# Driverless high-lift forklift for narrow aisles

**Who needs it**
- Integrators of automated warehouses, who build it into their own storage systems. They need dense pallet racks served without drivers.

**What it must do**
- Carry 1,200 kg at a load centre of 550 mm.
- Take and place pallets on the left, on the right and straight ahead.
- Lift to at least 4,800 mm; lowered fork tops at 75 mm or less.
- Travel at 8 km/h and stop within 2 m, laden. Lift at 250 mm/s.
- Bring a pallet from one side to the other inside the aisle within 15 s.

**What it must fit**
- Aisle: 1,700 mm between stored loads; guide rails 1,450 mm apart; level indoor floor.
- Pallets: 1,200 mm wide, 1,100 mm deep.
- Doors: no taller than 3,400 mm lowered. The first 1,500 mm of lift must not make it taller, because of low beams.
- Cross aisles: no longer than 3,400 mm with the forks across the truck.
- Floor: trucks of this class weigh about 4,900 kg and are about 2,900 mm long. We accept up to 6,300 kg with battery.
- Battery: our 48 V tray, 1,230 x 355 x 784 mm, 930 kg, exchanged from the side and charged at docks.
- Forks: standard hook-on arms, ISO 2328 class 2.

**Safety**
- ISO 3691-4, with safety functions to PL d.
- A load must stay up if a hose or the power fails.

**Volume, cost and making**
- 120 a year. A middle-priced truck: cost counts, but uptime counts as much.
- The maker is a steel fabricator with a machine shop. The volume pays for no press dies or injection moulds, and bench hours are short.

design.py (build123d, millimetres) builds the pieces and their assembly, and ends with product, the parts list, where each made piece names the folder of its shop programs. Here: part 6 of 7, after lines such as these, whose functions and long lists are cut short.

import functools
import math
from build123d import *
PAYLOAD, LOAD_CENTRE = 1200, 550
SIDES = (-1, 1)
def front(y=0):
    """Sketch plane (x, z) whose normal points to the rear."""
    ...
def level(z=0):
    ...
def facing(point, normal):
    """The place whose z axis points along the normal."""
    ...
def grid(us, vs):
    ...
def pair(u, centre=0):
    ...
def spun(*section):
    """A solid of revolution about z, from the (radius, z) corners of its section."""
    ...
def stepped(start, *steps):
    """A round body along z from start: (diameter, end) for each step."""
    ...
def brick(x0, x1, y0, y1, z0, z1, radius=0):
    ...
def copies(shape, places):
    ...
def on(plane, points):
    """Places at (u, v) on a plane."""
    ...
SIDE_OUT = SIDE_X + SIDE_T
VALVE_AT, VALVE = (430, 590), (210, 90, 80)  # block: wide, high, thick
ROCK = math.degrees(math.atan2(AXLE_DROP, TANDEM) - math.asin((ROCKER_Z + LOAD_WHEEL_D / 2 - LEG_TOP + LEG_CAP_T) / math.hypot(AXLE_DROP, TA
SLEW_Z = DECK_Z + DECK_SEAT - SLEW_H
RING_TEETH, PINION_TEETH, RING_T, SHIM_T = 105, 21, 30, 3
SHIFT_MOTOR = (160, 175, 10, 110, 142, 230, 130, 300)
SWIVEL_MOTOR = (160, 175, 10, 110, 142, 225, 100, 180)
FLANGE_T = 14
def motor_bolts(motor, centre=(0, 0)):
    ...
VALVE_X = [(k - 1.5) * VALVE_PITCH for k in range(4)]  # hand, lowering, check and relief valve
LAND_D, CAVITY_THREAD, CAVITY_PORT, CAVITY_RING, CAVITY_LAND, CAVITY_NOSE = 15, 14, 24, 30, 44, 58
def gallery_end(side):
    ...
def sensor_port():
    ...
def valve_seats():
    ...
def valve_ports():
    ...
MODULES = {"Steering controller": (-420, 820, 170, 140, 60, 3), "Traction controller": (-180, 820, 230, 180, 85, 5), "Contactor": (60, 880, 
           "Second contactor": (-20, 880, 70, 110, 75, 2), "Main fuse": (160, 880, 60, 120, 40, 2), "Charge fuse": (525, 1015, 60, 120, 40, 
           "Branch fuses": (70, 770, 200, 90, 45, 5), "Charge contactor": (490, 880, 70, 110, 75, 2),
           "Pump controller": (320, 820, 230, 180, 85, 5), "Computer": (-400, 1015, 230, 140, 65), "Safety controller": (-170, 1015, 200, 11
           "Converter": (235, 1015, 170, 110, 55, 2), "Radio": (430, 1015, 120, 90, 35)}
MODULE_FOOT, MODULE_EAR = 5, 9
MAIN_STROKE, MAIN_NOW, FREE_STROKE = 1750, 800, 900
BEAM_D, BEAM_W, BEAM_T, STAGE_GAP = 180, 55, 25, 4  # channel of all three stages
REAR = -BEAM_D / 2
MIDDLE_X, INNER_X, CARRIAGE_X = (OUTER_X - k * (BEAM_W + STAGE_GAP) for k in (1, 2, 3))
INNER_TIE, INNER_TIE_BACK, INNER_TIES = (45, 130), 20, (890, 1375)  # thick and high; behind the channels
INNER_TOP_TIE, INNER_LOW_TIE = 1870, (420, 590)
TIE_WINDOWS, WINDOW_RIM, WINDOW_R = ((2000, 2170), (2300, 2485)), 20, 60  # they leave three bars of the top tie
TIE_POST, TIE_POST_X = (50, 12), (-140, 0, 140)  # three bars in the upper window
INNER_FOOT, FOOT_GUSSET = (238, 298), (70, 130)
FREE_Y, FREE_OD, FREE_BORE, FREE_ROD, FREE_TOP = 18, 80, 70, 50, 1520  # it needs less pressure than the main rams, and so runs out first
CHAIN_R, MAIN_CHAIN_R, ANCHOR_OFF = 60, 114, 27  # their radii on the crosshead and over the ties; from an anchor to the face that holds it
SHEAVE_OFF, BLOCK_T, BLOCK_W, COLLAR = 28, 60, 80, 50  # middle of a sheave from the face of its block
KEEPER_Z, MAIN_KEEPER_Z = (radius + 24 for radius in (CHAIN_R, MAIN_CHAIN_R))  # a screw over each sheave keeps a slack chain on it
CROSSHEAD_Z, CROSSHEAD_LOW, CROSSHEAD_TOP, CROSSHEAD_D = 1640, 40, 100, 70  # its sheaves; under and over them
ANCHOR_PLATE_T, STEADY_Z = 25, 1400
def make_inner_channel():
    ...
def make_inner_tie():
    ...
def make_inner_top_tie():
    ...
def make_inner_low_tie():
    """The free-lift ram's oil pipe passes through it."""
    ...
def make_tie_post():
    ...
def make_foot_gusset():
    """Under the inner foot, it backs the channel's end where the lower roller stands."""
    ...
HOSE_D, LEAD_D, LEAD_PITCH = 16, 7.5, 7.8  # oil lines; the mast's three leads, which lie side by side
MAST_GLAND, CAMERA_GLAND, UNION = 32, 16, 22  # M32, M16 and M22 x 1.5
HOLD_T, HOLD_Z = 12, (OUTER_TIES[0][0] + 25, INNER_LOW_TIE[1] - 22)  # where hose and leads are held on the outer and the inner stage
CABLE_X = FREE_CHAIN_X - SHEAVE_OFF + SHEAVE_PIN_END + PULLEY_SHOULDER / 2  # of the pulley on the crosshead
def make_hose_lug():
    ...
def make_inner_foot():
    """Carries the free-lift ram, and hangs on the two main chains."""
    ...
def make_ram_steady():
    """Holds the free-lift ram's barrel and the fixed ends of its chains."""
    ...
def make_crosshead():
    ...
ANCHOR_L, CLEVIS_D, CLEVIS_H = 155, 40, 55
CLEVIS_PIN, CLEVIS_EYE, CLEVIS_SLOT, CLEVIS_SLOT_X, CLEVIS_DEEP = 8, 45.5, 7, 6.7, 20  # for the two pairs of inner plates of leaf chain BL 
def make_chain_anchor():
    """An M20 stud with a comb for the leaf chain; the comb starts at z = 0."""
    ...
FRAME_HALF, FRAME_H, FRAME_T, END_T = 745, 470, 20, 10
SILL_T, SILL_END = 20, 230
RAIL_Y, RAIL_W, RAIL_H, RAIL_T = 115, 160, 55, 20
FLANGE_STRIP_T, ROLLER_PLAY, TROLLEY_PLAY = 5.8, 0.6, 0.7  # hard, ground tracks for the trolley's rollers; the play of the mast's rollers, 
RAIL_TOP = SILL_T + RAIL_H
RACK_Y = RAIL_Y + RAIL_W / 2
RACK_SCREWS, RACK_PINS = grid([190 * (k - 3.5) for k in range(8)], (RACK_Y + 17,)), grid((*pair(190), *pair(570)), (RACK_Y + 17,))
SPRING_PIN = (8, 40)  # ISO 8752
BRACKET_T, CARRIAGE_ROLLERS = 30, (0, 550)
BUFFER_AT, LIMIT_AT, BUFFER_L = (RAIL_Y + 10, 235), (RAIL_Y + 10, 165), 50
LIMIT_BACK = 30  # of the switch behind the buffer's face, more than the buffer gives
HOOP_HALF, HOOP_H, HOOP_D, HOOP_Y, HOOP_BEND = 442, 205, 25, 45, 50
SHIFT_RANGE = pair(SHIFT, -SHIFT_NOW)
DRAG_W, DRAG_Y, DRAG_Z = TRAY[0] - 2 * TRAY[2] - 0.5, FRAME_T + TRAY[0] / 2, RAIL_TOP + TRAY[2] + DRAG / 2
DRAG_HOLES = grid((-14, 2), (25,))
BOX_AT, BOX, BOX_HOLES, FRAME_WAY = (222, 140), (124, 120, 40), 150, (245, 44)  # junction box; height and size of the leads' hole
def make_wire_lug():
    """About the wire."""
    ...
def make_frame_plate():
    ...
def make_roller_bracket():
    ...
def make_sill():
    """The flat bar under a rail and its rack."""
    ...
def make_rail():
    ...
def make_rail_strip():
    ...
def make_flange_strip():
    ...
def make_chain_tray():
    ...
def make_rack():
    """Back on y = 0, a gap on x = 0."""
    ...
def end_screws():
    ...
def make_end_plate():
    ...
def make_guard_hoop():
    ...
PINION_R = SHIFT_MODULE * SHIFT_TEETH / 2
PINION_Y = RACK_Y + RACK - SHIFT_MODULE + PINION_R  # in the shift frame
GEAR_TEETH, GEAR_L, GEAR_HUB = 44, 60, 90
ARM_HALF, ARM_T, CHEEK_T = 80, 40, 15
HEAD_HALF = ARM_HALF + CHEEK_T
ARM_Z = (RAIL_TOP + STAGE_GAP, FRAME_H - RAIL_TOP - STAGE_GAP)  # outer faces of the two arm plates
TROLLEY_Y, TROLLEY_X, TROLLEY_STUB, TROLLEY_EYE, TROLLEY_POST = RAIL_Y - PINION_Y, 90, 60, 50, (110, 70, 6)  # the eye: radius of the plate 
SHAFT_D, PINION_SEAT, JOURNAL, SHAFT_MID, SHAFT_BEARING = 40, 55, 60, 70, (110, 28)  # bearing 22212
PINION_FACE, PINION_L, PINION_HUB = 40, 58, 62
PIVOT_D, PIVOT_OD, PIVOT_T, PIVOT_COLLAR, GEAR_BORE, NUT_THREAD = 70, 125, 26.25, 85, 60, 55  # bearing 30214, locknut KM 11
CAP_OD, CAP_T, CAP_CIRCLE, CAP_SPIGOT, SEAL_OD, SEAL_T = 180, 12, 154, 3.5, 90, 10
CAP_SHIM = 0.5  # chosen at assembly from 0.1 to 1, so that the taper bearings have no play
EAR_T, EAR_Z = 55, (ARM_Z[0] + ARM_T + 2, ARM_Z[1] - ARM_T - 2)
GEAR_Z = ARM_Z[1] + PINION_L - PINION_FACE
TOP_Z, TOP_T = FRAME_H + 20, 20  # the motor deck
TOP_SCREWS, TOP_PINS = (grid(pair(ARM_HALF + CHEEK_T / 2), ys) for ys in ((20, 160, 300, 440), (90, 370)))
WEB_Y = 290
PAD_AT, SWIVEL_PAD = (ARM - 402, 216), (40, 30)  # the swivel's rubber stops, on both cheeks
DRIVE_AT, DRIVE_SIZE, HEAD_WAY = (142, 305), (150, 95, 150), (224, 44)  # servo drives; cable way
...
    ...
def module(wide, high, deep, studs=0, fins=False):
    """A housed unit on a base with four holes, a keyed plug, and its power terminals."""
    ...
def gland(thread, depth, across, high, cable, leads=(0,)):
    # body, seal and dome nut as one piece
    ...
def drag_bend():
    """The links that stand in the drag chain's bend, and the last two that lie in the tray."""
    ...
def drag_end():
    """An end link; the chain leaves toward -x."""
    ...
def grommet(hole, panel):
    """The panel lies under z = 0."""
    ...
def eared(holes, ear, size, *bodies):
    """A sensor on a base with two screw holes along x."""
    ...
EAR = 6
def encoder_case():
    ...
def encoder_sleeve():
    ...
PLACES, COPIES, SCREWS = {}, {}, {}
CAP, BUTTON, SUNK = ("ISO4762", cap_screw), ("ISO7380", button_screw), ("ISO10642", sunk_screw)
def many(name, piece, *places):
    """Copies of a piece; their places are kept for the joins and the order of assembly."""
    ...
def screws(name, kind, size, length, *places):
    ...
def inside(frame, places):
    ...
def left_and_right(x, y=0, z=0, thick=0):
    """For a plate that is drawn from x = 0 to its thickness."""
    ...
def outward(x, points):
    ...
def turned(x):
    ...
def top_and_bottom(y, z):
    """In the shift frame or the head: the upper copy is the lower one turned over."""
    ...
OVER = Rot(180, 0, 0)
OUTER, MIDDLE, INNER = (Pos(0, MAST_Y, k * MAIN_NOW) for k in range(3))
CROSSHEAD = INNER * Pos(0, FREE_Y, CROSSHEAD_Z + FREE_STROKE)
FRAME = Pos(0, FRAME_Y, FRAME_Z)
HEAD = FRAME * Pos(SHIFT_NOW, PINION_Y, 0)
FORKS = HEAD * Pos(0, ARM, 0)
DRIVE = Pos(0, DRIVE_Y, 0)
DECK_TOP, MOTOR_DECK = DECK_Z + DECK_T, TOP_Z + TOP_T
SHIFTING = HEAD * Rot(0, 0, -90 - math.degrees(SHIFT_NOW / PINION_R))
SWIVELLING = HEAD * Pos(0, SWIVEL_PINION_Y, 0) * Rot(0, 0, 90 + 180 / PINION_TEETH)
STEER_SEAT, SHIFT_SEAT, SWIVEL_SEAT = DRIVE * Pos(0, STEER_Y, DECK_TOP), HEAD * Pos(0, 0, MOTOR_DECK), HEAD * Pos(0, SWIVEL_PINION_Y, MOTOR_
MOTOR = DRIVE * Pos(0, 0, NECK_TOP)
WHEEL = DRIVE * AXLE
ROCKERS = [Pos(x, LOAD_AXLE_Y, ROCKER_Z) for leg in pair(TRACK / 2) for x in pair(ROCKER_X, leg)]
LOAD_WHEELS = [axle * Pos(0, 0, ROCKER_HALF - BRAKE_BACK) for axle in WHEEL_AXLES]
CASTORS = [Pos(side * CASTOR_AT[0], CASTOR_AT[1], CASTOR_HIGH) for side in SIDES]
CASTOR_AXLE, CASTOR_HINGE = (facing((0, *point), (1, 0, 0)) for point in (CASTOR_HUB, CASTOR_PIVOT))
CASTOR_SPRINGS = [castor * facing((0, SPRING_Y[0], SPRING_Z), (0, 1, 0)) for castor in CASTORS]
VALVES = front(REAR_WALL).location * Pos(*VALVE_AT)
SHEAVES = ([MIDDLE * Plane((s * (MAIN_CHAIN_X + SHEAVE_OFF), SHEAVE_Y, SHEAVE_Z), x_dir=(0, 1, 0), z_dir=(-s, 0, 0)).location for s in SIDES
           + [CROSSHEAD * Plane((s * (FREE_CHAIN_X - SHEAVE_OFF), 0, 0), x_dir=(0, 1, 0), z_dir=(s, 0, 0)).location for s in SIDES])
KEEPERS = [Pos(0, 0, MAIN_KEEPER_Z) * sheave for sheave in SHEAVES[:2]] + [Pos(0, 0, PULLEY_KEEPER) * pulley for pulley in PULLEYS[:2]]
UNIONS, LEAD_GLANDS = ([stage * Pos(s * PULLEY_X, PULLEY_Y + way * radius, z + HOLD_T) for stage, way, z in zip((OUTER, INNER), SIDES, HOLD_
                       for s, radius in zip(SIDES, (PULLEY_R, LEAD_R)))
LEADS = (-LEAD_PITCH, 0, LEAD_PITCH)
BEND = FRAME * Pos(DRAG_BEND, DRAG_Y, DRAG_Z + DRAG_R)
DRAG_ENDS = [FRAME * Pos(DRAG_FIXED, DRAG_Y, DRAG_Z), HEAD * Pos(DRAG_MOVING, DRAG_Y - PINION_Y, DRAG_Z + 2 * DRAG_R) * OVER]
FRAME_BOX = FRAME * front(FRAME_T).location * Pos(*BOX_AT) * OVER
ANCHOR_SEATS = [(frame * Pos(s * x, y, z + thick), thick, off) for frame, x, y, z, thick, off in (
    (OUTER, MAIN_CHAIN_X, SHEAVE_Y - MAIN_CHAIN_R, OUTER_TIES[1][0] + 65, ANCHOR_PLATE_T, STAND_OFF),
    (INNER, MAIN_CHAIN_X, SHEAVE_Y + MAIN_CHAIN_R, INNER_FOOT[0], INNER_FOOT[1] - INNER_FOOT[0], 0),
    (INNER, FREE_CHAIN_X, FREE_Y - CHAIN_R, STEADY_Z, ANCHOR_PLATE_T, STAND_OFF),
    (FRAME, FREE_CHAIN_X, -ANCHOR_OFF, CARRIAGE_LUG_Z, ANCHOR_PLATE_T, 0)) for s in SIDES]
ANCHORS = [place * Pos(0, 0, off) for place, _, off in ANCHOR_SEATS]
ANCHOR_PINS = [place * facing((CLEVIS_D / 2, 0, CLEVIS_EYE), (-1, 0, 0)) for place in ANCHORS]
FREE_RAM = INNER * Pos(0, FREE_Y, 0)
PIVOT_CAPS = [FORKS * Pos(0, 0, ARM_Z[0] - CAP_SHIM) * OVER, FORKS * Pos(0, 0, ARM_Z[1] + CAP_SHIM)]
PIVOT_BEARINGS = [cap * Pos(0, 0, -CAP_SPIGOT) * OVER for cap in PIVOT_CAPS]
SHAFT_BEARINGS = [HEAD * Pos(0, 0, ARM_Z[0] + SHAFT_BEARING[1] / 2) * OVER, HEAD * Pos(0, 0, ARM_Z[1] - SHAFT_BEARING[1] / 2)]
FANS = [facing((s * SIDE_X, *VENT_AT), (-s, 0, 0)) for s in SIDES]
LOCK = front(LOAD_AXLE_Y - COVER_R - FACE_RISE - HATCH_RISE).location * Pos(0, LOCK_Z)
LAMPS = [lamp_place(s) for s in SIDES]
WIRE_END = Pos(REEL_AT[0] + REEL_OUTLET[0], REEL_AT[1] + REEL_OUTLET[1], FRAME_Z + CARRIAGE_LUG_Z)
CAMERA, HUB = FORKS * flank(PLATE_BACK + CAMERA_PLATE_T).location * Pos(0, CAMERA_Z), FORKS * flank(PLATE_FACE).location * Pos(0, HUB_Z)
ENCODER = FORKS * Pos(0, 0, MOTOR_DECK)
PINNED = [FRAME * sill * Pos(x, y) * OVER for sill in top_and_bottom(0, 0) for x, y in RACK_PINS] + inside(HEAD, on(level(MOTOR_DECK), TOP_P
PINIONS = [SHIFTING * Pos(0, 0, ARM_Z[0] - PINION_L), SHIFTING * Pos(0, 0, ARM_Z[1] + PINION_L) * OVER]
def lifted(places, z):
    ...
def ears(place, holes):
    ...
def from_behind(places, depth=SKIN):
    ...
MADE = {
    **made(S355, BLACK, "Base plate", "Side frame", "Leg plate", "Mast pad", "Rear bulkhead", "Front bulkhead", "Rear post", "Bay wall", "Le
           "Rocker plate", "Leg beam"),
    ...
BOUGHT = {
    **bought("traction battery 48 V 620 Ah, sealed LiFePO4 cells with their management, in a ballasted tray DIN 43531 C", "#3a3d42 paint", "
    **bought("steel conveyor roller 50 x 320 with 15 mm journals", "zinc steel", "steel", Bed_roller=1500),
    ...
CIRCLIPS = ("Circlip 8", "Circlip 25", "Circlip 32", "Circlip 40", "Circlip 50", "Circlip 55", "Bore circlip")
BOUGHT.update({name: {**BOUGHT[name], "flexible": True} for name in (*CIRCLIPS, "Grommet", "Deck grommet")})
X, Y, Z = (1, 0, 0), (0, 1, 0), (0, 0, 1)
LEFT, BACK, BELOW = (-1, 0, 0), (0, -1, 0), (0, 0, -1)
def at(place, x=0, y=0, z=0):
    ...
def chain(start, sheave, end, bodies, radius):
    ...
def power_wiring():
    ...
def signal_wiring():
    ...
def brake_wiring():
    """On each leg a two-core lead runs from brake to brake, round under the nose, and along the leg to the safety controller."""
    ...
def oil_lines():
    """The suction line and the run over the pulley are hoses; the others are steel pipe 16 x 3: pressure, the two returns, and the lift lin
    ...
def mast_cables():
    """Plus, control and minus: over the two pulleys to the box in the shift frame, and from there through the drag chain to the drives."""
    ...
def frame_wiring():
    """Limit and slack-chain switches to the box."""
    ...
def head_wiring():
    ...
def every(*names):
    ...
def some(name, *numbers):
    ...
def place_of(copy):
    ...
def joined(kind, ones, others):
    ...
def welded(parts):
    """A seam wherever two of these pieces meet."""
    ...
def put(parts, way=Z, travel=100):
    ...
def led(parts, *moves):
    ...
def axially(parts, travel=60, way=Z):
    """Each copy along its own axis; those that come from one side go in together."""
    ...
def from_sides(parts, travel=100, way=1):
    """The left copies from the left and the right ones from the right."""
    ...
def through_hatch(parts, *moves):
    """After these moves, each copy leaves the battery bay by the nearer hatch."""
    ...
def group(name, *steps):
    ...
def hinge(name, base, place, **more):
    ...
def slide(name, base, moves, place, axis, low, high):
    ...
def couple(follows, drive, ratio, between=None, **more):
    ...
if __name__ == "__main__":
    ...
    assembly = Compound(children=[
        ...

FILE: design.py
        *many("Keeper", shoulder_screw(16, 40), KEEPERS),  # Keeper
        *many("Long keeper", shoulder_screw(16, 80), [Pos(0, 0, KEEPER_Z) * sheave for sheave in SHEAVES[2:]]),  # Long keeper
        *many("Chain anchor", make_chain_anchor(), ANCHORS),  # Chain anchor
        *many("Anchor pin", anchor_pin(), ANCHOR_PINS),  # Anchor pin
        *many("Circlip 8", circlip(CLEVIS_PIN), lifted(ANCHOR_PINS, CLEVIS_D + 0.3)),  # Circlip 8
        *many("Anchor nut", nut(20, 30, 18), [place * Pos(0, 0, -thick) * OVER for place, thick, _ in ANCHOR_SEATS]),  # Anchor nut
        *many("Anchor locknut", nut(20, 30, 10), [place * Pos(0, 0, -thick - 18) * OVER for place, thick, _ in ANCHOR_SEATS], [place for place, _, off in ANCHOR_SEATS if off]),  # Anchor locknut
        # inner stage and free lift
        *many("Inner channel", make_inner_channel(), inside(INNER, turned(INNER_X))),  # Inner channel
        *many("Inner tie", make_inner_tie(), [INNER * Pos(0, REAR - INNER_TIE_BACK, low) for low in INNER_TIES]),  # Inner tie
        *many("Inner top tie", make_inner_top_tie(), INNER * Pos(0, REAR - INNER_TIE_BACK, INNER_TOP_TIE)),  # Inner top tie
        *many("Inner low tie", make_inner_low_tie(), INNER * Pos(0, REAR, INNER_LOW_TIE[0])),  # Inner low tie
        *many("Tie post", make_tie_post(), [INNER * Pos(x, REAR, TIE_WINDOWS[1][0]) for x in TIE_POST_X]),  # Tie post
        *many("Foot gusset", make_foot_gusset(), inside(INNER * Pos(0, REAR + BEAM_T / 2, INNER_FOOT[0]), turned(INNER_X - BEAM_W))),  # Foot gusset
        *many("Inner foot", make_inner_foot(), INNER * Pos(0, 0, INNER_FOOT[0])),  # Inner foot
        *many("Ram steady", make_ram_steady(), INNER * Pos(0, 0, STEADY_Z)),  # Ram steady
        *many("Hose lug", make_hose_lug(), INNER * Pos(0, REAR, HOLD_Z[1])),  # Hose lug
        *many("Mast gland", gland(MAST_GLAND, 10, 36, 32, LEAD_D, LEADS), LEAD_GLANDS, INNER * Pos(CABLE_X, FREE_Y - CHAIN_R, STEADY_Z + ANCHOR_PLATE_T)),  # Mast gland
        *many("Free ram barrel", barrel(INNER_FOOT[1], INNER_FOOT[1] - INNER_FOOT[0] - 1, FREE_OD, FREE_BORE, FREE_ROD, FREE_PISTON_Z, FREE_STROKE, FREE_TOP), FREE_RAM),  # Free ram barrel
        *many("Free ram rod", piston_rod(FREE_BORE, FREE_ROD, FREE_PISTON_Z, CROSSHEAD_Z - CROSSHEAD_LOW), FREE_RAM * Pos(0, 0, FREE_STROKE)),  # Free ram rod
        *many("Crosshead", make_crosshead(), CROSSHEAD),  # Crosshead
        *screws("Crosshead screw", CAP, 12, 140, CROSSHEAD * Pos(0, 0, CROSSHEAD_TOP)),  # Crosshead screw
        # shift frame
        *many("Frame plate", make_frame_plate(), FRAME),  # Frame plate
        *many("Roller bracket", make_roller_bracket(), inside(FRAME, left_and_right(CARRIAGE_X - BRACKET_T, thick=BRACKET_T))),  # Roller bracket
        *many("Wire lug", make_wire_lug(), WIRE_END),  # Wire lug
        *many("Sill", make_sill(), inside(FRAME, top_and_bottom(0, 0))),  # Sill
        *many("Rail", make_rail(), inside(FRAME, top_and_bottom(RAIL_Y, SILL_T))),  # Rail
        *many("Rail strip", make_rail_strip(), inside(FRAME, top_and_bottom(RAIL_Y, SILL_T + RAIL_T))),  # Rail strip
        *many("Flange strip", make_flange_strip(), [FRAME * place for y in pair((RAIL_W - FLANGE_STRIP_T) / 2 - RAIL_T, RAIL_Y) for place in top_and_bottom(y, SILL_T)]),  # Flange strip
        *many("Chain tray", make_chain_tray(), FRAME * Pos(-FRAME_HALF, DRAG_Y, RAIL_TOP)),  # Chain tray
        *many("Drag chain", drag_bend(), BEND),  # Drag chain
        *many("End link", drag_end(), DRAG_ENDS),  # End link
        *screws("End link screw", CAP, 5, 16, [end * place for end in DRAG_ENDS for place in from_behind(on(front(FRAME_T - DRAG_Y), DRAG_HOLES), 3)]),  # End link screw
        *many("Frame box", eared(BOX_HOLES, EAR, 5, brick(*pair(BOX[0] / 2), *pair(BOX[1] / 2), 0, BOX[2], 5)), FRAME_BOX),  # Frame box
        *screws("Box screw", CAP, 5, 20, ears(FRAME_BOX, BOX_HOLES)),  # Box screw
        *many("Rack", make_rack(), inside(FRAME, top_and_bottom(RACK_Y, SILL_T))),  # Rack
        *screws("Rack screw", SUNK, 10, 45, [FRAME * sill * Pos(x, y) * OVER for sill in top_and_bottom(0, 0) for x, y in RACK_SCREWS]),  # Rack screw
        *many("Spring pin", spring_pin(*SPRING_PIN), [place * Rot(0, 0, 90) for place in PINNED]),  # Spring pin
        *many("Guard hoop", make_guard_hoop(), FRAME * Pos(0, HOOP_Y, FRAME_H)),  # Guard hoop
        *many("End plate", make_end_plate(), inside(FRAME, left_and_right(FRAME_HALF, thick=END_T))),  # End plate
        *screws("End screw", BUTTON, 10, 30, inside(FRAME, outward(FRAME_HALF + END_T, end_screws()))),  # End screw
        *many("Shift buffer", buffer(50, BUFFER_L), inside(FRAME, from_behind(outward(FRAME_HALF, [BUFFER_AT]), 0))),  # Shift buffer
        *screws("Shift buffer screw", BUTTON, 10, 25, inside(FRAME, outward(FRAME_HALF + END_T, [BUFFER_AT]))),  # Shift buffer screw
        *many("Limit switch", solid([stepped(LIMIT_BACK - END_T - BUFFER_L, (12, 10)), hexagon(17, 0, 4)]), inside(FRAME, outward(FRAME_HALF + END_T, [LIMIT_AT])), FORKS * facing((PLATE_BACK, *SEATED_AT), LEFT)),  # Limit switch
        # head
        *many("Trolley plate", make_trolley_plate(), inside(HEAD, top_and_bottom(0, ARM_Z[0]))),  # Trolley plate
        *many("Nose plate", make_nose_plate(), inside(HEAD, top_and_bottom(0, ARM_Z[0]))),  # Nose plate
        *many("Cheek", make_cheek(), inside(HEAD, left_and_right(ARM_HALF, thick=CHEEK_T))),  # Cheek
        *many("Head web", make_head_web(), HEAD * Pos(0, WEB_Y, 0)),  # Head web
        *many("Trolley post", make_trolley_post(), HEAD * Pos(0, BUFFER_AT[0] - PINION_Y, ARM_Z[0] + ARM_T)),  # Trolley post
        *many("Chain lug", make_chain_lug(), DRAG_ENDS[1] * OVER * Pos(0, DRAG_Y - FRAME_T, 0)),  # Chain lug
        *many("Swivel pad", solid(spun((0, -12), (4, -12), (4, 0), (SWIVEL_PAD[0] / 2, 0), (SWIVEL_PAD[0] / 2, SWIVEL_PAD[1], 2), (0, SWIVEL_PAD[1]))), inside(HEAD, outward(HEAD_HALF, [PAD_AT]))),  # Swivel pad
        *many("Trolley roller", trolley_roller(), [HEAD * plate * Pos(x, TROLLEY_Y) * OVER for plate in top_and_bottom(0, ARM_Z[0]) for x in pair(TROLLEY_X)]),  # Trolley roller
        *many("Pinion shaft", make_pinion_shaft(), SHIFTING),  # Pinion shaft
        *many("Shaft inner ring", inner_ring(JOURNAL, *SHAFT_BEARING), SHAFT_BEARINGS),  # Shaft inner ring
        *many("Shaft outer ring", outer_ring(JOURNAL, *SHAFT_BEARING), SHAFT_BEARINGS),  # Shaft outer ring
        *many("Pinion", make_pinion(), PINIONS),  # Pinion
        *many("Pinion key", key(PINION_SEAT, PINION_KEY_L), [SHIFTING * Pos(0, 0, z) for z in SHAFT_KEYS[:2]]),  # Pinion key
        *many("Circlip 55", circlip(PINION_SEAT), from_behind(PINIONS, 0)),  # Circlip 55
        *many("Swivel pinion", make_swivel_pinion(), SWIVELLING * Pos(0, 0, GEAR_Z)),  # Swivel pinion
        *many("Drive key", key(SHAFT_D, KEY_L), SHIFTING * Pos(0, 0, SHAFT_KEYS[2]), SWIVELLING * Pos(0, 0, GEAR_Z + PINION_L / 2)),  # Drive key
        *many("Motor deck", make_motor_deck(), HEAD * Pos(0, 0, TOP_Z)),  # Motor deck
        *screws("Motor deck screw", CAP, 8, 35, inside(HEAD, on(level(MOTOR_DECK), TOP_SCREWS))),  # Motor deck screw
        *many("Deck grommet", grommet(HEAD_WAY[1], TOP_T), HEAD * Pos(0, HEAD_WAY[0], MOTOR_DECK), inside(FRAME, on(front(), [(CABLE_X, FRAME_WAY[0])]))),  # Deck grommet
        *many("Shift motor", gearmotor_case(SHIFT_MOTOR, 70), SHIFT_SEAT),  # Shift motor
        *many("Shift rotor", solid(servo_rotor(SHIFT_MOTOR)), SHIFT_SEAT),  # Shift rotor
        *many("Shift output", hollow_output(SHIFT_MOTOR), SHIFTING * Pos(0, 0, MOTOR_DECK)),  # Shift output
        *many("Swivel motor", gearmotor_case(SWIVEL_MOTOR, SHAFT_D + 15), SWIVEL_SEAT),  # Swivel motor
        *many("Swivel rotor", solid(servo_rotor(SWIVEL_MOTOR)), SWIVEL_SEAT),  # Swivel rotor
        *many("Swivel output", gearmotor_output(SWIVEL_MOTOR, SHAFT_D, MOTOR_DECK - GEAR_Z - PINION_L, PINION_L), SWIVELLING * Pos(0, 0, MOTOR_DECK)),  # Swivel output
        *screws("Gearmotor bolt", CAP, 10, 30, [seat * place for seat in (SHIFT_SEAT, SWIVEL_SEAT) for place in on(level(FLANGE_T), motor_bolts(SHIFT_MOTOR))]),  # Gearmotor bolt
        *many("Servo drive", module(*DRIVE_SIZE, studs=4), [HEAD * Pos(0, y, MOTOR_DECK) for y in DRIVE_AT]),  # Servo drive
        *screws("Servo drive screw", CAP, 5, 16, inside(HEAD, on(level(MOTOR_DECK + MODULE_FOOT), drive_screws()))),  # Servo drive screw
        *many("Pivot shaft", make_pivot_shaft(), FORKS),  # Pivot shaft
        *many("Pivot spacer", make_pivot_spacer(), FORKS),  # Pivot spacer
        *many("Pivot cup", taper_cup(), PIVOT_BEARINGS),  # Pivot cup
        *many("Pivot cone", taper_cone(), PIVOT_BEARINGS),  # Pivot cone
        *many("Cap shim", make_cap_shim(), lifted(PIVOT_CAPS, -CAP_SHIM)),  # Cap shim
        *many("Pivot cap", make_pivot_cap(), PIVOT_CAPS),  # Pivot cap
        *screws("Cap screw", SUNK, 8, 25, [cap * place for cap in PIVOT_CAPS for place in on(level(CAP_T), cap_screws())]),  # Cap screw
        *many("Cap seal", shaft_seal(PIVOT_D, SEAL_OD, SEAL_T), from_behind(PIVOT_CAPS, -CAP_T)),  # Cap seal
        *many("Pivot seal", shaft_seal(PIVOT_COLLAR, PIVOT_OD, SEAL_T), lifted(PIVOT_CAPS, -ARM_T - CAP_SHIM)),  # Pivot seal
        *many("Ear key", key(PIVOT_D, EAR_KEY_L), [FORKS * Pos(0, 0, z) for z in EAR_KEYS]),  # Ear key
        *many("Swivel gear", make_swivel_gear(), FORKS * Pos(0, 0, GEAR_Z)),  # Swivel gear
        *many("Gear key", key(GEAR_BORE, KEY_L), FORKS * Pos(0, 0, GEAR_Z + GEAR_L / 2)),  # Gear key
        *many("Locknut", locknut(), FORKS * Pos(0, 0, GEAR_Z + GEAR_L)),  # Locknut
        *many("Swivel encoder", encoder_case(), ENCODER),  # Swivel encoder
        *many("Encoder sleeve", encoder_sleeve(), ENCODER),  # Encoder sleeve
        *screws("Encoder screw", CAP, 5, 16, ears(ENCODER, ENCODER_HOLES)),  # Encoder screw
        *many("Cowl", make_cowl(), HEAD),  # Cowl
        *many("Cowl top", make_cowl_top(), HEAD),  # Cowl top
        *screws("Cowl screw", BUTTON, 6, 12, inside(HEAD, outward(HEAD_HALF + COWL_T, COWL_SCREWS))),  # Cowl screw
        *many("Tower floor", make_tower_floor(), HEAD * Pos(0, 0, COWL_TOP)),  # Tower floor
        *many("Tower", make_tower(), HEAD * Pos(0, 0, COWL_TOP + TOWER_FLOOR_T)),  # Tower
        *many("Tower lid", make_tower_lid(), HEAD * Pos(0, 0, TOWER_TOP - TOWER_T)),  # Tower lid
        *screws("Tower screw", BUTTON, 6, 8, inside(HEAD, from_behind(on(level(COWL_TOP), TOWER_SCREWS), COWL_T))),  # Tower screw

        # fork carriage
        *many("Fork plate", make_fork_plate(), FORKS),  # Fork plate
        *many("Ear", make_ear(), [FORKS * Pos(0, 0, z - EAR_T / 2) for z in EAR_KEYS]),  # Ear
        *many("Camera bracket", make_camera_bracket(), FORKS),  # Camera bracket
        *many("Fork", fork(), [FORKS * Pos(0, y, 0) for y in pair(FORK_Y)]),  # Fork
        *many("Tip sensor", solid([stepped(2 - TIP_THREAD, (8, 35)), hexagon(10, 0, 4)]), [FORKS * Pos(0, y, 0) * TIP_SEAT for y in pair(FORK_Y)]),  # Tip sensor
        *many("Latch pin", solid([stepped(-HOOK_H - 5, (NOTCH_W - 0.4, 8 - HOOK_H), (20, 0), (10, 14), (24, 26)), hexagon(24, 0, 7)]), [FORKS * Pos(LATCH_X, y, PLATE_H + HOOK_H) for y in pair(FORK_Y)]),  # Latch pin
        *many("Backrest side", make_backrest_side(), [FORKS * Pos(0, y, 0) for y in (-PLATE_W / 2 - REST_T, PLATE_W / 2)]),  # Backrest side
        *many("Backrest grid", make_backrest_grid(), FORKS * Pos(FORK_FACE - GRID_T - 2, 0, 0)),  # Backrest grid
        *screws("Backrest screw", CAP, 12, 30, [FORKS * facing((x, s * (PLATE_W / 2 + REST_T), z), (0, s, 0)) for s in SIDES for x, z in REST_SCREWS]),  # Backrest screw
        *many("Camera gland", gland(CAMERA_GLAND, 8, 19, 23, 6), HEAD * facing((0, WEB_Y + CHEEK_T, CAMERA_WAY), Y), FORKS * facing((PLATE_BACK, 0, CAMERA_WAY), LEFT)),  # Camera gland
        *many("Pallet camera", eared(CAMERA_HOLES, EAR, 5, brick(-42, 42, -22, 22, 0, 34, 8), *copies(stepped(0, (20, 38)), on(level(), grid((-26, 0, 26), (0,))))), CAMERA),  # Pallet camera
        *screws("Camera screw", CAP, 5, 16, ears(CAMERA, CAMERA_HOLES)),  # Camera screw
        *many("Sensor hub", eared(HUB_HOLES, EAR, 5, brick(-52, 52, -32, 32, 0, 26, 8)), HUB),  # Sensor hub
        *screws("Hub screw", CAP, 5, 20, ears(HUB, HUB_HOLES)),  # Hub screw
    ])

    CHASSIS = every("Base plate", "Rear bulkhead", "Front bulkhead", "Leg beam", "Leg plate", "Mast pad", "Rear post", "Bay wall", "Ledge", "Shelf", "Stop socket",
                    "Side frame", "Leg cap", "Tower cap", "Battery roof", "Lower rib", "Upper rib")
    OUTER_BARS, MIDDLE_BARS = every("Outer top tie", "Outer tie", "Outer thin tie"), every("Middle top tie", "Middle heavy tie", "Middle tie", "Middle thin tie")
    INNER_BARS = every("Inner tie", "Inner top tie", "Inner low tie", "Inner foot")
    OUTER_STAGE = (every("Outer channel", "Mast stiffener", "Outer spine", "Outer gusset") + OUTER_BARS + every("Mast foot", "Hose bracket", "Switch lug")
                   + some("Anchor lug", 1, 2) + some("Wear strip", 1, 2))
    MIDDLE_STAGE = every("Middle channel", "Middle spine") + MIDDLE_BARS + every("Head plate", "Sheave block", "Pulley lug", "Middle strip")
    INNER_STAGE = every("Inner channel") + INNER_BARS + every("Tie post", "Foot gusset", "Ram steady", "Hose lug") + some("Wear strip", 3, 4)
    SHIFT_FRAME = every("Frame plate", "Roller bracket", "Wire lug", "Sill", "Rail", "Rail strip", "Flange strip", "Chain tray", "Guard hoop") + some("Anchor lug", 3, 4)
    HEAD_FRAME = every("Trolley plate", "Nose plate", "Cheek", "Head web", "Trolley post", "Chain lug")
    WELDMENTS = [CHASSIS, OUTER_STAGE, MIDDLE_STAGE, INNER_STAGE, SHIFT_FRAME, HEAD_FRAME, every("Bumper", "Bumper cap", "Bumper lip", "Bumper lug"),
                 every("Tank shell", "Tank side", "Tank end", "Tank rim", "Suction spigot") + ["Tank boss-4"], every("Tank lid", "Drop pipe") + some("Tank boss", 1, 2, 3),
                 every("Cowl", "Cowl top"), every("Tower floor", "Tower", "Tower lid"), every("Fork plate", "Ear", "Camera bracket"), every("Backrest side", "Backrest grid")]
    TWO, THREE, FOUR, EIGHT = (tuple(range(1, count + 1)) for count in (2, 3, 4, 8))
    ALL_SHEAVES = every("Main sheave", "Sheave")
    RACK_PINNING, DECK_PINNING = every("Spring pin")[:2 * len(RACK_PINS)], every("Spring pin")[2 * len(RACK_PINS):]
    STEER_RATIO, SWIVEL_RATIO = RING_TEETH / PINION_TEETH, GEAR_TEETH / PINION_TEETH
    UPPER_NUTS = {1: 9, 2: 10, 5: 11, 6: 12}  # the locknut over the plate, on each anchor that stands off

    def anchors(*numbers):
        return ([copy for name in ("Chain anchor", "Anchor pin", "Circlip 8", "Anchor nut", "Anchor locknut") for copy in some(name, *numbers)]
                + some("Anchor locknut", *[UPPER_NUTS[k] for k in numbers if k in UPPER_NUTS]))

    def sheave_pins(*numbers):
        return [copy for name in ("Sheave pin", "Cross pin", "Sheave inner ring", "Circlip 40") for copy in some(name, *numbers)]

    def fit_anchors(*numbers):
        nutted = [group(f"anchor {k}", put(some("Chain anchor", k)), put(some("Anchor locknut", UPPER_NUTS[k]), BELOW, 75)) for k in numbers if k in UPPER_NUTS]
        return [*nutted, *[put([f"@anchor {k}" if k in UPPER_NUTS else f"Chain anchor-{k}"], Z, ANCHOR_L + 5) for k in numbers],
                put(some("Anchor nut", *numbers), BELOW, 125), put(some("Anchor locknut", *numbers), BELOW, 105),
                put(some("Anchor pin", *numbers), X, 45), put(some("Circlip 8", *numbers), LEFT, 6)]

    def fit_sheave(k):
        way = tuple(SHEAVES[k - 1].z_axis.direction)
        return [group(f"sheave {k}", put([ALL_SHEAVES[k - 1]]), put(some("Sheave inner ring", k) + some("Sheave outer ring", k), way, 45),
                      put(some("Bore circlip", k), way, 12)),
                put(some("Sheave pin", k), way, BLOCK_T + 5), put(some("Cross pin", k), BACK, 85), put([f"@sheave {k}"], way, 55), put(some("Circlip 40", k), way, 15)]

    def fit_rocker(k):
        """It is built up from the plate that lies against the leg."""
        way, wheels = (LEFT, X)[k % 2 == 0], (2 * k - 1, 2 * k)
        near, far = wheels[::way[0]]
        return [group(f"rocker {k}", put(some("Rocker plate", near)), put(some("Wheel axle", *wheels), way, 15),
                      *[put([f"{part}-{w}" for part in ("Load wheel core", "Load wheel", "Wheel brake")], way, 145) for w in wheels], put(some("Rocker plate", far), way, 15)),
                put([f"@rocker {k}"], way, 155)]

    def fit_panel(side, k, *extra):
        way = tuple(LAMPS[k - 1].z_axis.direction)
        return [group(f"{side} panel", put(every(f"{side} panel")), put(every(f"{side} trim"), BACK, 40), put(every(f"{side} lens"), way, 30),
                      *axially(some("Lamp", k), 20, BELOW),
                      *axially(some("Lamp screw", 2 * k - 1, 2 * k) + some("Trim screw", 2 * k - 1, 2 * k), 20), *extra),
                      put([f"@{side} panel"], (0.5 * SIDES[k - 1], -0.866, 0), 250)]

    product = {
        "name": "Driverless three-way high-lift forklift",
        "yearly": 120,
        "pieces": {**MADE, **BOUGHT, **SCREWS},
        "bodies": {
            "frame": ["Base plate-1"],
            "steering": every("Slewing inner ring", "Inner ring bolt", "Ring gear", "Ring shim", "Gearbox case", "Traction motor", "Traction brake", "Motor bolt"),
            "drive wheel": every("Gearbox hub", "Wheel centre", "Drive tyre", "Wheel bolt"),
            "layshaft": every("Gearbox layshaft"),
            "traction rotor": every("Gearbox pinion", "Traction rotor"),
            "steering pinion": every("Steering output", "Steering pinion", "Steering key", "Circlip 32"),
            "steering rotor": every("Steering rotor"),
            **{f"rocker {k}": [copy for name in ("Rocker plate", "Wheel axle", "Load wheel core", "Wheel brake") for copy in some(name, 2 * k - 1, 2 * k)] for k in FOUR},
            **{f"{name.lower()} {k + 1}": some(name, k + 1) for name in ("Load wheel", "Guide roller", "Castor fork", "Castor arm", "Castor wheel", "Fan rotor", "Hose pulley",
                "Cable pulley", "Bed roller") for k in range(len(PLACES[name]))},
            **{f"sheave {k}": [ALL_SHEAVES[k - 1]] + some("Sheave outer ring", k) + some("Bore circlip", k) for k in FOUR},
            "lock": every("Lock plug", "Lock cam", "Cam screw"),
            "middle stage": MIDDLE_STAGE + every("Main ram rod") + some("Mast roller", *FOUR) + some("Ram washer", *TWO) + some("Ram screw", *TWO) + sheave_pins(*TWO)
            + some("Pulley screw", *TWO) + every("Keeper") + some("Roller stop", 3, 4) + some("Roller stop screw", 5, 6, 7, 8),
            "inner stage": INNER_STAGE + some("Mast roller", 5, 6, 7, 8) + anchors(3, 4, 5, 6) + some("Roller stop", *TWO) + some("Roller stop screw", *FOUR)
            + ["Free ram barrel-1", "Ram washer-3", "Ram screw-3", "Burst valve-3", "Mast gland-2", "Mast gland-3", "Hose union-2", "Union nut-2"],
            "crosshead": every("Free ram rod", "Crosshead", "Crosshead screw", "Long keeper") + sheave_pins(3, 4) + ["Pulley screw-3"],
            "shift frame": SHIFT_FRAME + some("Mast roller", 9, 10, 11, 12) + anchors(7, 8) + RACK_PINNING + some("Limit switch", *TWO) + some("Slack switch", 3, 4)
            + some("Switch screw", 5, 6, 7, 8) + some("End link screw", *TWO) + ["End link-1", "Deck grommet-2"]
            + every("Rack", "Rack screw", "End plate", "End screw", "Shift buffer", "Shift buffer screw", "Frame box", "Box screw"),
            "drag chain": every("Drag chain"),
            "head": HEAD_FRAME + DECK_PINNING + ["Camera gland-1", "Deck grommet-1", "End link-2"] + some("End link screw", 3, 4)
            + every("Trolley roller", "Shaft outer ring", "Motor deck", "Motor deck screw", "Cap shim", "Shift motor", "Swivel motor", "Gearmotor bolt", "Servo drive",
                    "Servo drive screw", "Pivot cup", "Pivot cap", "Cap screw", "Cap seal", "Pivot seal", "Swivel pad", "Swivel encoder", "Encoder screw", "Cowl", "Cowl top",
                    "Cowl screw", "Tower floor", "Tower", "Tower lid", "Tower screw"),
            "pinion shaft": every("Pinion shaft", "Shaft inner ring", "Shift output", "Pinion", "Pinion key", "Circlip 55") + ["Drive key-1"],
            "shift rotor": every("Shift rotor"),
            "swivel pinion": ["Swivel output-1", "Swivel pinion-1", "Drive key-2", "Circlip 40-5"],
            "swivel rotor": every("Swivel rotor"),
            "forks": every("Pivot shaft", "Pivot spacer", "Pivot cone", "Ear key", "Swivel gear", "Gear key", "Locknut", "Encoder sleeve", "Fork plate", "Ear", "Camera bracket",
                           "Fork", "Tip sensor", "Latch pin", "Backrest side", "Backrest grid", "Backrest screw", "Pallet camera", "Camera screw", "Sensor hub", "Hub screw")
            + ["Camera gland-2", "Limit switch-3"],
        },
        "joins": [
            *[seam for weldment in WELDMENTS for seam in welded(weldment)],
            # only a roller's stub is welded; its ring and its thrust roller turn on the stub, and are drawn in one piece with it
            *joined("weld", every("Mast roller"), every("Roller bracket")),
            *[[f"Mast roller-{4 * s + k}", f"{stage} channel-{(k + 1) // 2}", "weld"] for s, stage in enumerate(("Middle", "Inner")) for k in FOUR],
            *joined("weld", every("Trolley roller"), every("Trolley plate")),
            *joined("press", every("Guide pin"), every("Base plate")),
            *joined("press", every("Rocker pin"), every("Leg beam")),
            *joined("press", every("Wheel axle"), every("Rocker plate")),
            *joined("press", every("Sheave pin"), every("Sheave block", "Crosshead")),
            *joined("press", every("Cross pin"), every("Sheave block", "Crosshead", "Sheave pin")),
            *joined("press", every("Spring pin"), every("Sill", "Rack", "Cheek", "Motor deck")),
            *joined("press", every("Clinch nut"), every("Shoulder")),
            *joined("press", every("Cap seal"), every("Pivot cap")),
            *joined("press", every("Pivot seal"), every("Nose plate")),
            *joined("press", every("Shaft inner ring", "Pinion"), every("Pinion shaft")),
            *joined("snap", every(*CIRCLIPS[:-1]), every("Anchor pin", "Rocker pin", "Guide pin", "Steering output", "Sheave pin", "Pinion shaft", "Swivel output")),
            *joined("snap", every("Bore circlip"), ALL_SHEAVES),
            ["Traction rotor-1", "Gearbox pinion-1", "press"],  # a splined end in the pinion's sleeve
            ["Encoder sleeve-1", "Pivot shaft-1", "clamp"],
            ["Pendant-1", "Pendant holder-1", "rests"],
            *joined("rests", every("Battery stop"), every("Stop socket")),
        ],
        # Stop buttons, valves and the forks' sprung latch pins move inside themselves, and the forks slide along their plate once the pins are lifted
        "joints": [
            hinge("steering", "frame", DRIVE * Pos(0, 0, SLEW_Z), range=[-90, 90]),
            hinge("drive wheel", "steering", WHEEL),
            # one oil line feeds all rams: the free lift runs out first, at 111 bar, and the main lift follows at 151; they are listed as two drives
            slide("main lift", "frame", "middle stage", MIDDLE, Z, -MAIN_NOW, MAIN_STROKE - MAIN_NOW),
            slide("inner stage", "middle stage", "inner stage", INNER, Z, -MAIN_NOW, MAIN_STROKE - MAIN_NOW),
            slide("free lift", "inner stage", "crosshead", CROSSHEAD, Z, -FREE_STROKE, 0),
            slide("carriage", "inner stage", "shift frame", FRAME, Z, -2 * FREE_STROKE, 0),
            # the forks reach out at the side only above the legs, and the controller turns them while it shifts the head back
            slide("side shift", "shift frame", "head", HEAD, X, *SHIFT_RANGE),
            slide("drag chain", "shift frame", "drag chain", BEND, X, *[end / 2 for end in SHIFT_RANGE]),  # its bend rolls along the tray
            {**hinge("swivel", "head", FORKS, range=[0, 180]), "moves": "forks"},
            hinge("layshaft", "steering", DRIVE * Pos(LAY_X, 0, HELICAL_Z[0])),
            hinge("traction rotor", "steering", MOTOR),
            hinge("steering pinion", "frame", STEER_SEAT), hinge("steering rotor", "frame", STEER_SEAT),
            hinge("pinion shaft", "head", SHIFT_SEAT), hinge("shift rotor", "head", SHIFT_SEAT),
            hinge("swivel pinion", "head", SWIVEL_SEAT), hinge("swivel rotor", "head", SWIVEL_SEAT),
            # the rockers swing freely, and the floor sets them
            *[hinge(f"rocker {k}", "frame", ROCKERS[k - 1] * Rot(0, 90, 0), range=[-ROCK, ROCK], holds_by="load") for k in FOUR],
            *[hinge(f"load wheel {k}", f"rocker {(k + 1) // 2}", facing(LOAD_WHEELS[k - 1].position, X)) for k in EIGHT],
            *[hinge(f"guide roller {k}", "frame", place_of(f"Guide roller-{k}")) for k in FOUR],
            *[hinge(f"bed roller {k}", "frame", place_of(f"Bed roller-{k}")) for k in FOUR],
            *[hinge(f"castor fork {k}", "frame", CASTORS[k - 1]) for k in TWO],
            *[hinge(f"castor arm {k}", f"castor fork {k}", CASTORS[k - 1] * CASTOR_HINGE, range=[-CASTOR_SWING, CASTOR_SWING]) for k in TWO],
            *[hinge(f"castor wheel {k}", f"castor arm {k}", CASTORS[k - 1] * CASTOR_AXLE) for k in TWO],
            *[hinge(f"fan rotor {k}", "frame", FANS[k - 1]) for k in TWO],
            *[hinge(f"sheave {k}", "middle stage" if k < 3 else "crosshead", facing(place_of(ALL_SHEAVES[k - 1]).position, X)) for k in FOUR],
            *[hinge(f"hose pulley {k}", "middle stage", facing(place_of(f"Hose pulley-{k}").position, X)) for k in TWO],
            hinge("cable pulley 1", "crosshead", facing(place_of("Cable pulley-1").position, X)),
            hinge("lock", "frame", LOCK, range=[0, 90], holds_by=["Lock plug-1", "Lock-1"]),
        ],
        "stops": [
            *[{"joint": "main lift", "at": end, "between": ["Main ram rod-1", "Main ram barrel-1"]} for end in (-MAIN_NOW, MAIN_STROKE - MAIN_NOW)],
            *[{"joint": "free lift", "at": end, "between": ["Free ram rod-1", "Free ram barrel-1"]} for end in (-FREE_STROKE, 0)],
            *[{"joint": "side shift", "at": end, "between": ["Trolley post-1", f"Shift buffer-{k}"]} for k, end in zip(TWO, SHIFT_RANGE)],
            *[{"joint": "swivel", "at": end, "between": ["Fork plate-1", f"Swivel pad-{k}"]} for k, end in zip(TWO, (180, 0))],
            *[{"joint": f"castor arm {k}", "at": side * CASTOR_SWING, "between": [f"Castor arm-{k}", f"Castor fork-{k}"]} for k in TWO for side in SIDES],
            *[{"joint": f"rocker {k}", "at": side * ROCK, "between": [f"Load wheel-{2 * k - (side < 0)}", f"Leg cap-{(k + 1) // 2}"]} for k in FOUR for side in SIDES],
        ],
        "springs": [{"copy": f"Castor spring-{k}", "from": [f"castor arm {k}", tuple(at(spring))], "to": [f"castor fork {k}", tuple(at(spring, z=SPRING_Y[1] - SPRING_Y[0]))]}
                    for k, spring in zip(TWO, CASTOR_SPRINGS)],
        "couples": [
            couple("inner stage", "main lift", 1, cable=True),
            couple("carriage", "free lift", 2, cable=True),
            couple("drag chain", "side shift", 0.5, cable=True),
            couple("steering pinion", "steering", -STEER_RATIO, ["Steering pinion-1", "Ring gear-1"]),
            couple("steering rotor", "steering pinion", 40, ["Steering rotor-1", "Steering output-1"], unit=True),
            couple("layshaft", "drive wheel", 5, ["Gearbox layshaft-1", "Gearbox hub-1"], unit=True),
            couple("traction rotor", "layshaft", -4, ["Gearbox pinion-1", "Gearbox layshaft-1"], unit=True),
            couple("pinion shaft", "side shift", -math.degrees(1 / PINION_R), ["Pinion-1", "Rack-1"]),
            couple("shift rotor", "pinion shaft", 120, ["Shift rotor-1", "Shift output-1"], unit=True),
            couple("swivel pinion", "swivel", -SWIVEL_RATIO, ["Swivel pinion-1", "Swivel gear-1"]),
            couple("swivel rotor", "swivel pinion", 500, ["Swivel rotor-1", "Swivel output-1"], unit=True),
        ],
        "rolls": {"along": Y, "driven_by": "drive wheel",
                  "wheels": [["drive wheel", "Drive tyre-1"], *[[f"load wheel {k}", f"Load wheel-{k}"] for k in EIGHT],
                             *[[f"castor wheel {k}", f"Castor wheel-{k}"] for k in TWO]]},
        "drives": [
            {"joint": "drive wheel", "by": ["Traction motor-1", "Traction rotor-1"], "rated": 560, "peak": 1500, "speed": 670, "brake": True},
            {"joint": "steering", "by": ["Steering motor-1", "Steering rotor-1"], "rated": 460, "peak": 1000, "speed": 90, "brake": True},
            # rams at 160 bar; the relief valve opens at 190; their brake is the check valve, with the lowering valve shut
            {"joint": "main lift", "by": ["Main ram barrel-1", "Main ram rod-1"], "rated": 63000, "peak": 74000, "speed": 125, "brake": True},
            {"joint": "free lift", "by": ["Free ram barrel-1", "Free ram rod-1"], "rated": 61000, "peak": 73000, "speed": 125, "brake": True},
            {"joint": "side shift", "by": ["Shift motor-1", "Shift rotor-1"], "rated": 6000, "peak": 12000, "speed": 157, "brake": True},
            {"joint": "swivel", "by": ["Swivel motor-1", "Swivel rotor-1"], "rated": 1200, "peak": 2000, "speed": 17, "brake": True},
        ],
        "tools": [{"on": "Fork-1", "at": tuple(at(FORKS, FORK_FACE + LOAD_CENTRE, 0, FORK_T - FORK_DROP)), "payload_kg": PAYLOAD}],
        "carries": [{"on": every("Fork"), "newtons": round(9.81 * PAYLOAD)}],
        # With the rated load it stands on 24 degrees lowered, on 6 at full height, and on 5 with the load out in a rack; it is made for level floors
        "spec": {"grams": 4900000, "size": [None, 2900, None], "volts": 48,
                 "flows": [{"of": "hydraulic oil", "bar": 190, "in": tuple(at(VALVES * start, z=deep)), "out": tuple(at(VALVES * end, z=40)), "bore": 8}
                           for start, deep, end in ((valve_seats()[2], -CAVITY_NOSE, gallery_end(1)), (sensor_port(), 12 - VALVE[0] / 2 - VALVE_X[2], valve_ports()[0]),
                                                    (valve_seats()[1], -CAVITY_NOSE, gallery_end(-1)))]},
        # Supply rails
        #   48 V, 500 A fuse: battery - plug (640 A) - main fuse - two contactors in series (600 A) - traction and pump controllers, in 120 mm2 rated for 125 C (560 A);
        #     the two controllers hold the battery's current to 450 A between them, and give 450 A for two minutes in their 70 mm2 phases
        #   48 V, 200 A: charging plate - charge contactor - 250 A charge fuse - main fuse, in 70 mm2; the plate is dead until the truck has docked
        #   48 V, 63 A: second contactor - branch fuse - steering controller, in 10 mm2
        #   48 V, 63 A: second contactor - branch fuse - red mast lead - frame box - drag chain - the two servo drives, and back by the black lead to the minus stud, in 10 mm2
        #   24 V, 30 A: main fuse - 16 A branch fuse - converter - interface board, computer, safety controller, radio and all sensors, with the CAN bus in one violet cable
        #     20 A in 2.5 mm2 to computer and safety controller, which feeds brakes, contactors and head; 5 A in 0.5 mm2 to radio and controllers; 5 A to the board
        #     the violet mast lead takes 24 V, CAN and both channels of safe torque off from the safety controller to the frame box and the servo drives
        # Motors, brakes and encoders
        #   traction motor: three orange phases and a green encoder lead to its controller; its brake and the encoder's safe channels on a yellow lead to the safety controller
        #   wheel brakes: a yellow lead along each leg, 3.3 A, from a relay output of the safety controller
        #   pump motor: three orange phases and a green speed sensor's lead; steering, shift and swivel servos: orange (power, brake) and green (encoder) from their drives
        #   lidar and screen: computer; swivel encoder: its drive; limit switches: frame box; camera, tip sensors and pallet switch: sensor hub, on the bus
        # Interface board: lowering valve, two fans, two rear lamps and the signal lamp on its outputs; pressure sensor on its input
        # Safety controller, ISO 3691-4, PL d
        #   in: five scanners, three stop buttons, four slack-chain switches, the safety encoders of speed, steering and height, the mast switch, both contactors' mirror contacts
        #   a stop drops both contactors, each on its own output, takes safe torque off to all five drives, cuts the nine travel brakes' supply and opens the lowering valve's lead
        #   it switches the scanners' fields by speed and steering angle, and stops the truck over 0.4 m/s once the main lift is off the mast switch
        #   Without power the hand valve lets the load down.
        # Leaf chains, drag chain and the height encoder's wire are drawn as round cables, leads of several cores as one, and hoses without their crimped
        # ends and the suction hose's two clips
        "cables": [
            *[chain(k, k, k + 2, ("frame", "middle stage", "inner stage"), MAIN_CHAIN_R) for k in (0, 1)],  # leaf chains BL 644
            *[chain(k + 2, k, k + 4, ("inner stage", "crosshead", "shift frame"), CHAIN_R) for k in (2, 3)],
            *oil_lines(), *mast_cables(), *frame_wiring(), *head_wiring(), *power_wiring(), *signal_wiring(), *brake_wiring(),
        ],
        # Screws into steel are set with threadlocker, and the welds are made before the paint
        "order": [
            # chassis
            put(every("Base plate")), put(every("Rear bulkhead", "Front bulkhead", "Rear post", "Stop socket")), put(every("Leg beam"), Y, 380),
            put(every("Leg plate", "Bay wall")), put(every("Ledge")), *from_sides(every("Mast pad"), way=-1),
            *from_sides(every("Shelf"), 350), *from_sides(every("Side frame")), put(every("Leg cap", "Tower cap", "Battery roof"), Z, 120),
            put(every("Lower rib", "Upper rib"), BACK, 300),
            # running gear
            *[led(some("Guide pin", k), (0, 0, 25), (150 * SIDES[k > 2], 0, 0)) for k in FOUR],
            *[led(some("Guide roller core", k) + some("Guide roller", k), (0, 0, 62), (150 * SIDES[k > 2], 0, 0)) for k in FOUR],
            put(every("Rocker pin"), X, 230), *[step for k in FOUR for step in fit_rocker(k)], *axially(every("Circlip 50", "Circlip 25"), 12),
            put(every("Castor shim"), BELOW, 160), *[put([f"Castor {part}-{k}" for part in ("plate", "fork", "arm", "spring", "wheel")], BELOW, 160) for k in TWO],
            *axially(every("Castor washer"), 10), *axially(every("Castor bolt"), 30),
            # ballast and the battery's bed
            put(every("Ballast"), BACK, 300), *axially(every("Ballast bolt"), 48),
            group("bed", put(["Bed rail-1"]), put(every("Bed roller"), Y, 15), put(["Bed rail-2"], Y, 15)), led(["@bed"], (0, 0, 80), (1350, 0, 0)),
            *through_hatch(every("Bed washer"), (0, 0, 100)), *through_hatch(every("Bed bolt"), (0, 0, 100)),
            # hydraulic pack
            group("tank", put(every("Tank shell")), put(every("Tank side"), LEFT), *[put(some("Tank end", k), way, 30) for k, way in zip(TWO, (Y, BACK))],
                  put(every("Tank rim")), *axially(["Suction spigot-1", "Tank boss-4"], 20), *axially(every("Drain seal"), 5), *axially(every("Drain plug"), 20),
                  led(every("Suction strainer"), (-60, 0, 0), (0, 0, 300)),
                  group("tank lid", put(every("Tank lid")), *axially(some("Tank boss", *THREE), 20), put(every("Drop pipe"), BELOW, 20)),
                  put(every("Tank gasket"), Z, 20), put(["@tank lid"], Z, 320), *axially(every("Lid screw", "Return filter") + ["Hose fitting-9"], 20),
                  *axially(every("Filler breather"), 230)),
            led(["@tank"], (0, 0, 20), (-30, 0, 0), (0, 0, 1100)), *axially(every("Tank bolt"), 20),
            group("pump", put(every("Pump motor")), *axially(every("Gear pump"), 20), *axially(every("Pump bolt"), 40)), put(["@pump"], Z, 600),
            *axially(every("Pump foot bolt"), 1100),
            # drive unit
            group("drive", put(every("Gearbox case", "Gearbox pinion", "Gearbox layshaft", "Gearbox hub")), put(every("Wheel centre", "Drive tyre"), LEFT, 150),
                  *axially(every("Wheel bolt"), 50),
                  put(every("Ring gear"), Z, 130), put(every("Ring shim")), put(every("Slewing outer ring", "Slewing inner ring")),
                  *axially(every("Inner ring bolt"), 100), put(every("Drive deck")), *axially(every("Outer ring bolt")),
                  put(every("Traction motor", "Traction rotor", "Traction brake"), Z, 70), *axially(every("Motor bolt"), MOTOR_L + 30),
                  group("steering gear", put(every("Steering motor", "Steering rotor", "Steering output")), *axially(every("Steering key"), 15, X),
                        put(every("Steering pinion"), BELOW, 80), *axially(every("Circlip 32"), 10)),
                  put(["@steering gear"], Z, 120), *axially(every("Steering bolt"), 40)),
            led(["@drive"], (0, 0, 530), (0, 120, 0), (0, 0, 800)), *axially(every("Deck bolt")),
            # valves and electrics
            *axially(every("Grommet"), 20), put(every("Battery socket", "Battery plug"), Y, 20), *axially(every("Socket screw"), 70),
            group("valves", put(every("Valve block")),
                  *axially(every("Hand valve", "Check valve", "Lowering valve", "Relief valve", "Pressure sensor") + some("Hose fitting", *FOUR), 55)),
            put(["@valves"], BACK, 20), *axially(every("Valve screw"), 95),
            group("controllers", put(every("Controller plate")), put(every(*[name for name in MODULES if name in PLACES], "Standoff"), BACK, 20),
                  put(every("Interface board"), BACK, 20), *axially(every("Module screw", "Board screw"), 20)),
            led(["@controllers"], (0, -20, 0), (0, 0, 620)), led(every("Plate screw"), (0, -130, 0), (0, 0, 650)),
            group("manifold", put(every("Manifold")), *axially(some("Hose fitting", 5, 6, 7, 8), 20)),
            led(["@manifold"], (0, 100, 0), (0, 0, -400), (-SIDE_OUT, 0, 0)), *through_hatch(every("Manifold screw"), (0, 100, 0), (0, 0, -400)),
            *[put(some("Fan frame", k) + some("Fan rotor", k), (-SIDES[k - 1], 0, 0), 50) for k in TWO], *axially(every("Fan screw"), 55),
            *from_sides(every("Grille", "Service screen", "Charging plate"), 20), *axially(every("Grille screw", "Side unit screw"), 25),
            led(some("Safety scanner", *TWO), (0, 0, 10), (0, -300, 0)), led(some("Sensor screw", *FOUR), (0, 0, 120), (0, -300, 0)),
            *from_sides(some("Safety scanner", 3, 4), 120), put(every("Scanner block", "Height encoder", "Mast switch")), put(["Safety scanner-5"]),
            *[led(some("Sensor screw", k, k + 1), (0, 0, 110), (150 * side, 0, 0)) for k, side in zip((5, 7), SIDES)],
            *axially(some("Sensor screw", 9, 10, 11, 12) + every("Block screw"), 65),
            *axially(some("Stop button", *TWO)), *axially(some("Stop button nut", *TWO), 50),
            group("bumper", put(every("Bumper")), put(every("Bumper cap")), put(every("Bumper lip"), BACK, 20), put(every("Bumper lug"), Y, 50)), put(["@bumper"], BACK, 450),
            led(every("Lug bolt"), (0, 0, 270), (0, -300, 0)), *axially(every("Bumper bolt"), 40),
            put(every("Aerial bracket"), X, 20), *axially(every("Aerial screw"), 30), *axially(every("Aerial", "Signal lamp"), 20), *axially(every("Aerial locknut"), 10),
            # mast
            group("outer stage", put(every("Outer channel")), *from_sides(some("Wear strip", 1, 2), 40, -1), put(every("Outer spine", "Outer gusset"), BACK),
                  put(OUTER_BARS, BACK), put(every("Mast foot", "Switch lug"), BELOW), *from_sides(every("Mast stiffener")),
                  put(some("Anchor lug", *TWO) + every("Hose bracket"), BACK), *axially(["Hose union-1", "Mast gland-1"], 40), *axially(["Union nut-1"], 30),
                  *axially(some("Slack switch", *TWO), 45), *axially(some("Switch screw", *FOUR), 20)),
            led(["@outer stage"], (0, 0, 100), (0, 950, 0)), led(every("Mast foot bolt"), (0, 0, 120), (0, 700, 0)), *axially(every("Mast bolt"), 80),
            *fit_anchors(*TWO),
            group("lidar", put(every("Lidar pedestal")), put(every("Navigation lidar")), *axially(every("Lidar screw"), 20)), put(["@lidar"], Y, 500),
            *axially(every("Pedestal screw"), 20),
            *[step for k in TWO for step in (group(f"ram {k}", put(some("Main ram barrel", k) + some("Main ram rod", k)), *axially(some("Burst valve", k), 20)),
                                             put([f"@ram {k}"], Z, 1300))],
            put(every("Ram cap"), Z, 1000), *axially(every("Ram cap screw"), 35),
            group("middle stage", put(every("Middle channel")), put(every("Middle spine"), BACK), put(MIDDLE_BARS, BACK), put(every("Head plate")),
                  put(every("Sheave block", "Pulley lug")), *axially(some("Mast roller", *FOUR), 30), *from_sides(every("Middle strip"), 40, -1)),
            put(["@middle stage"], Z, 1800), put(some("Ram washer", *TWO), Z, 10), put(some("Ram screw", *TWO), Z, 40),
            group("inner stage", put(every("Inner channel")), put(INNER_BARS, BACK, 250), put(every("Ram steady"), Y, 200),
                  put(every("Tie post", "Foot gusset", "Hose lug"), BACK),
                  *axially(some("Mast roller", 5, 6, 7, 8), 30), *from_sides(some("Wear strip", 3, 4), 40, -1), *fit_anchors(3, 4, 5, 6),
                  led(every("Free ram barrel", "Free ram rod"), (0, 0, 1300)), *axially(["Burst valve-3", "Ram washer-3", "Mast gland-3"], 20),
                  led(["Mast gland-2"], (0, 0, 20), (0, -150, 0)), *axially(["Ram screw-3", "Hose union-2"], 40), *axially(["Union nut-2"], 30)),
            put(["@inner stage"], Z, 2000), put(some("Roller stop", 3, 4), Z, 30), *axially(some("Roller stop screw", 5, 6, 7, 8), 45),
            *fit_sheave(1), *fit_sheave(2), *axially(every("Hose pulley"), 20), *axially(some("Pulley screw", *TWO), 55), *axially(every("Keeper"), 25),
            # shift frame
            group("shift frame", put(every("Frame plate")), put(every("Roller bracket") + some("Anchor lug", 3, 4), BACK), put(every("Wire lug"), X, 20),
                  put(every("Sill"), Y), put(every("Rail"), Y, 200), *axially(every("Rail strip", "Flange strip"), 40), put(every("Chain tray"), Z, 40), put(every("Guard hoop")),
                  *axially(some("Mast roller", 9, 10, 11, 12), 30), *fit_anchors(7, 8), put(every("Rack"), Y), *axially(every("Rack screw"), 50),
                  *axially(RACK_PINNING, 45), *axially(some("Slack switch", 3, 4) + ["Deck grommet-2", "Frame box-1", "End link-1"], 45),
                  *axially(some("Switch screw", 5, 6, 7, 8) + every("Box screw") + some("End link screw", *TWO), 50), put(every("Drag chain"), Z, 40)),
            put(["@shift frame"], Z, 800), put(some("Roller stop", *TWO), Z, 30), *axially(some("Roller stop screw", *FOUR), 45),
            group("crosshead", put(every("Crosshead")), *fit_sheave(3), *fit_sheave(4), put(every("Cable pulley"), X, 20), *axially(["Pulley screw-3"], 55),
                  *axially(every("Long keeper"), 25)),
            put(["@crosshead"], Z, 200), *axially(every("Crosshead screw"), 145),
            # head
            group("head", put(every("Trolley post")), put(every("Chain lug"), BACK), put(["Trolley plate-1"], BELOW), put(["Trolley plate-2"]), put(["Cheek-1"], LEFT),
                  put(every("Nose plate"), X), put(every("Head web"), X, 170), put(["Cheek-2"], X), *axially(every("Trolley roller") + ["Camera gland-1"], 40),
                  *axially(every("Pivot seal"), 15, BELOW), *axially(every("Swivel pad"), 15), put(["End link-2"], BACK, 20), *axially(some("End link screw", 3, 4), 20),
                  put(every("Pinion shaft"), Z, 650), *[put(some("Shaft inner ring", k) + some("Shaft outer ring", k), way, 220) for k, way in zip(TWO, (BELOW, Z))],
                  *axially(every("Pinion key"), 10, X)),
            put(["@head"], X, 320),
            *[group(f"end {k}", put(some("End plate", k)), *axially(some("Shift buffer", k), 20), *axially(some("Shift buffer screw", k), 25),
                    *axially(some("Limit switch", k), 65)) for k in TWO],
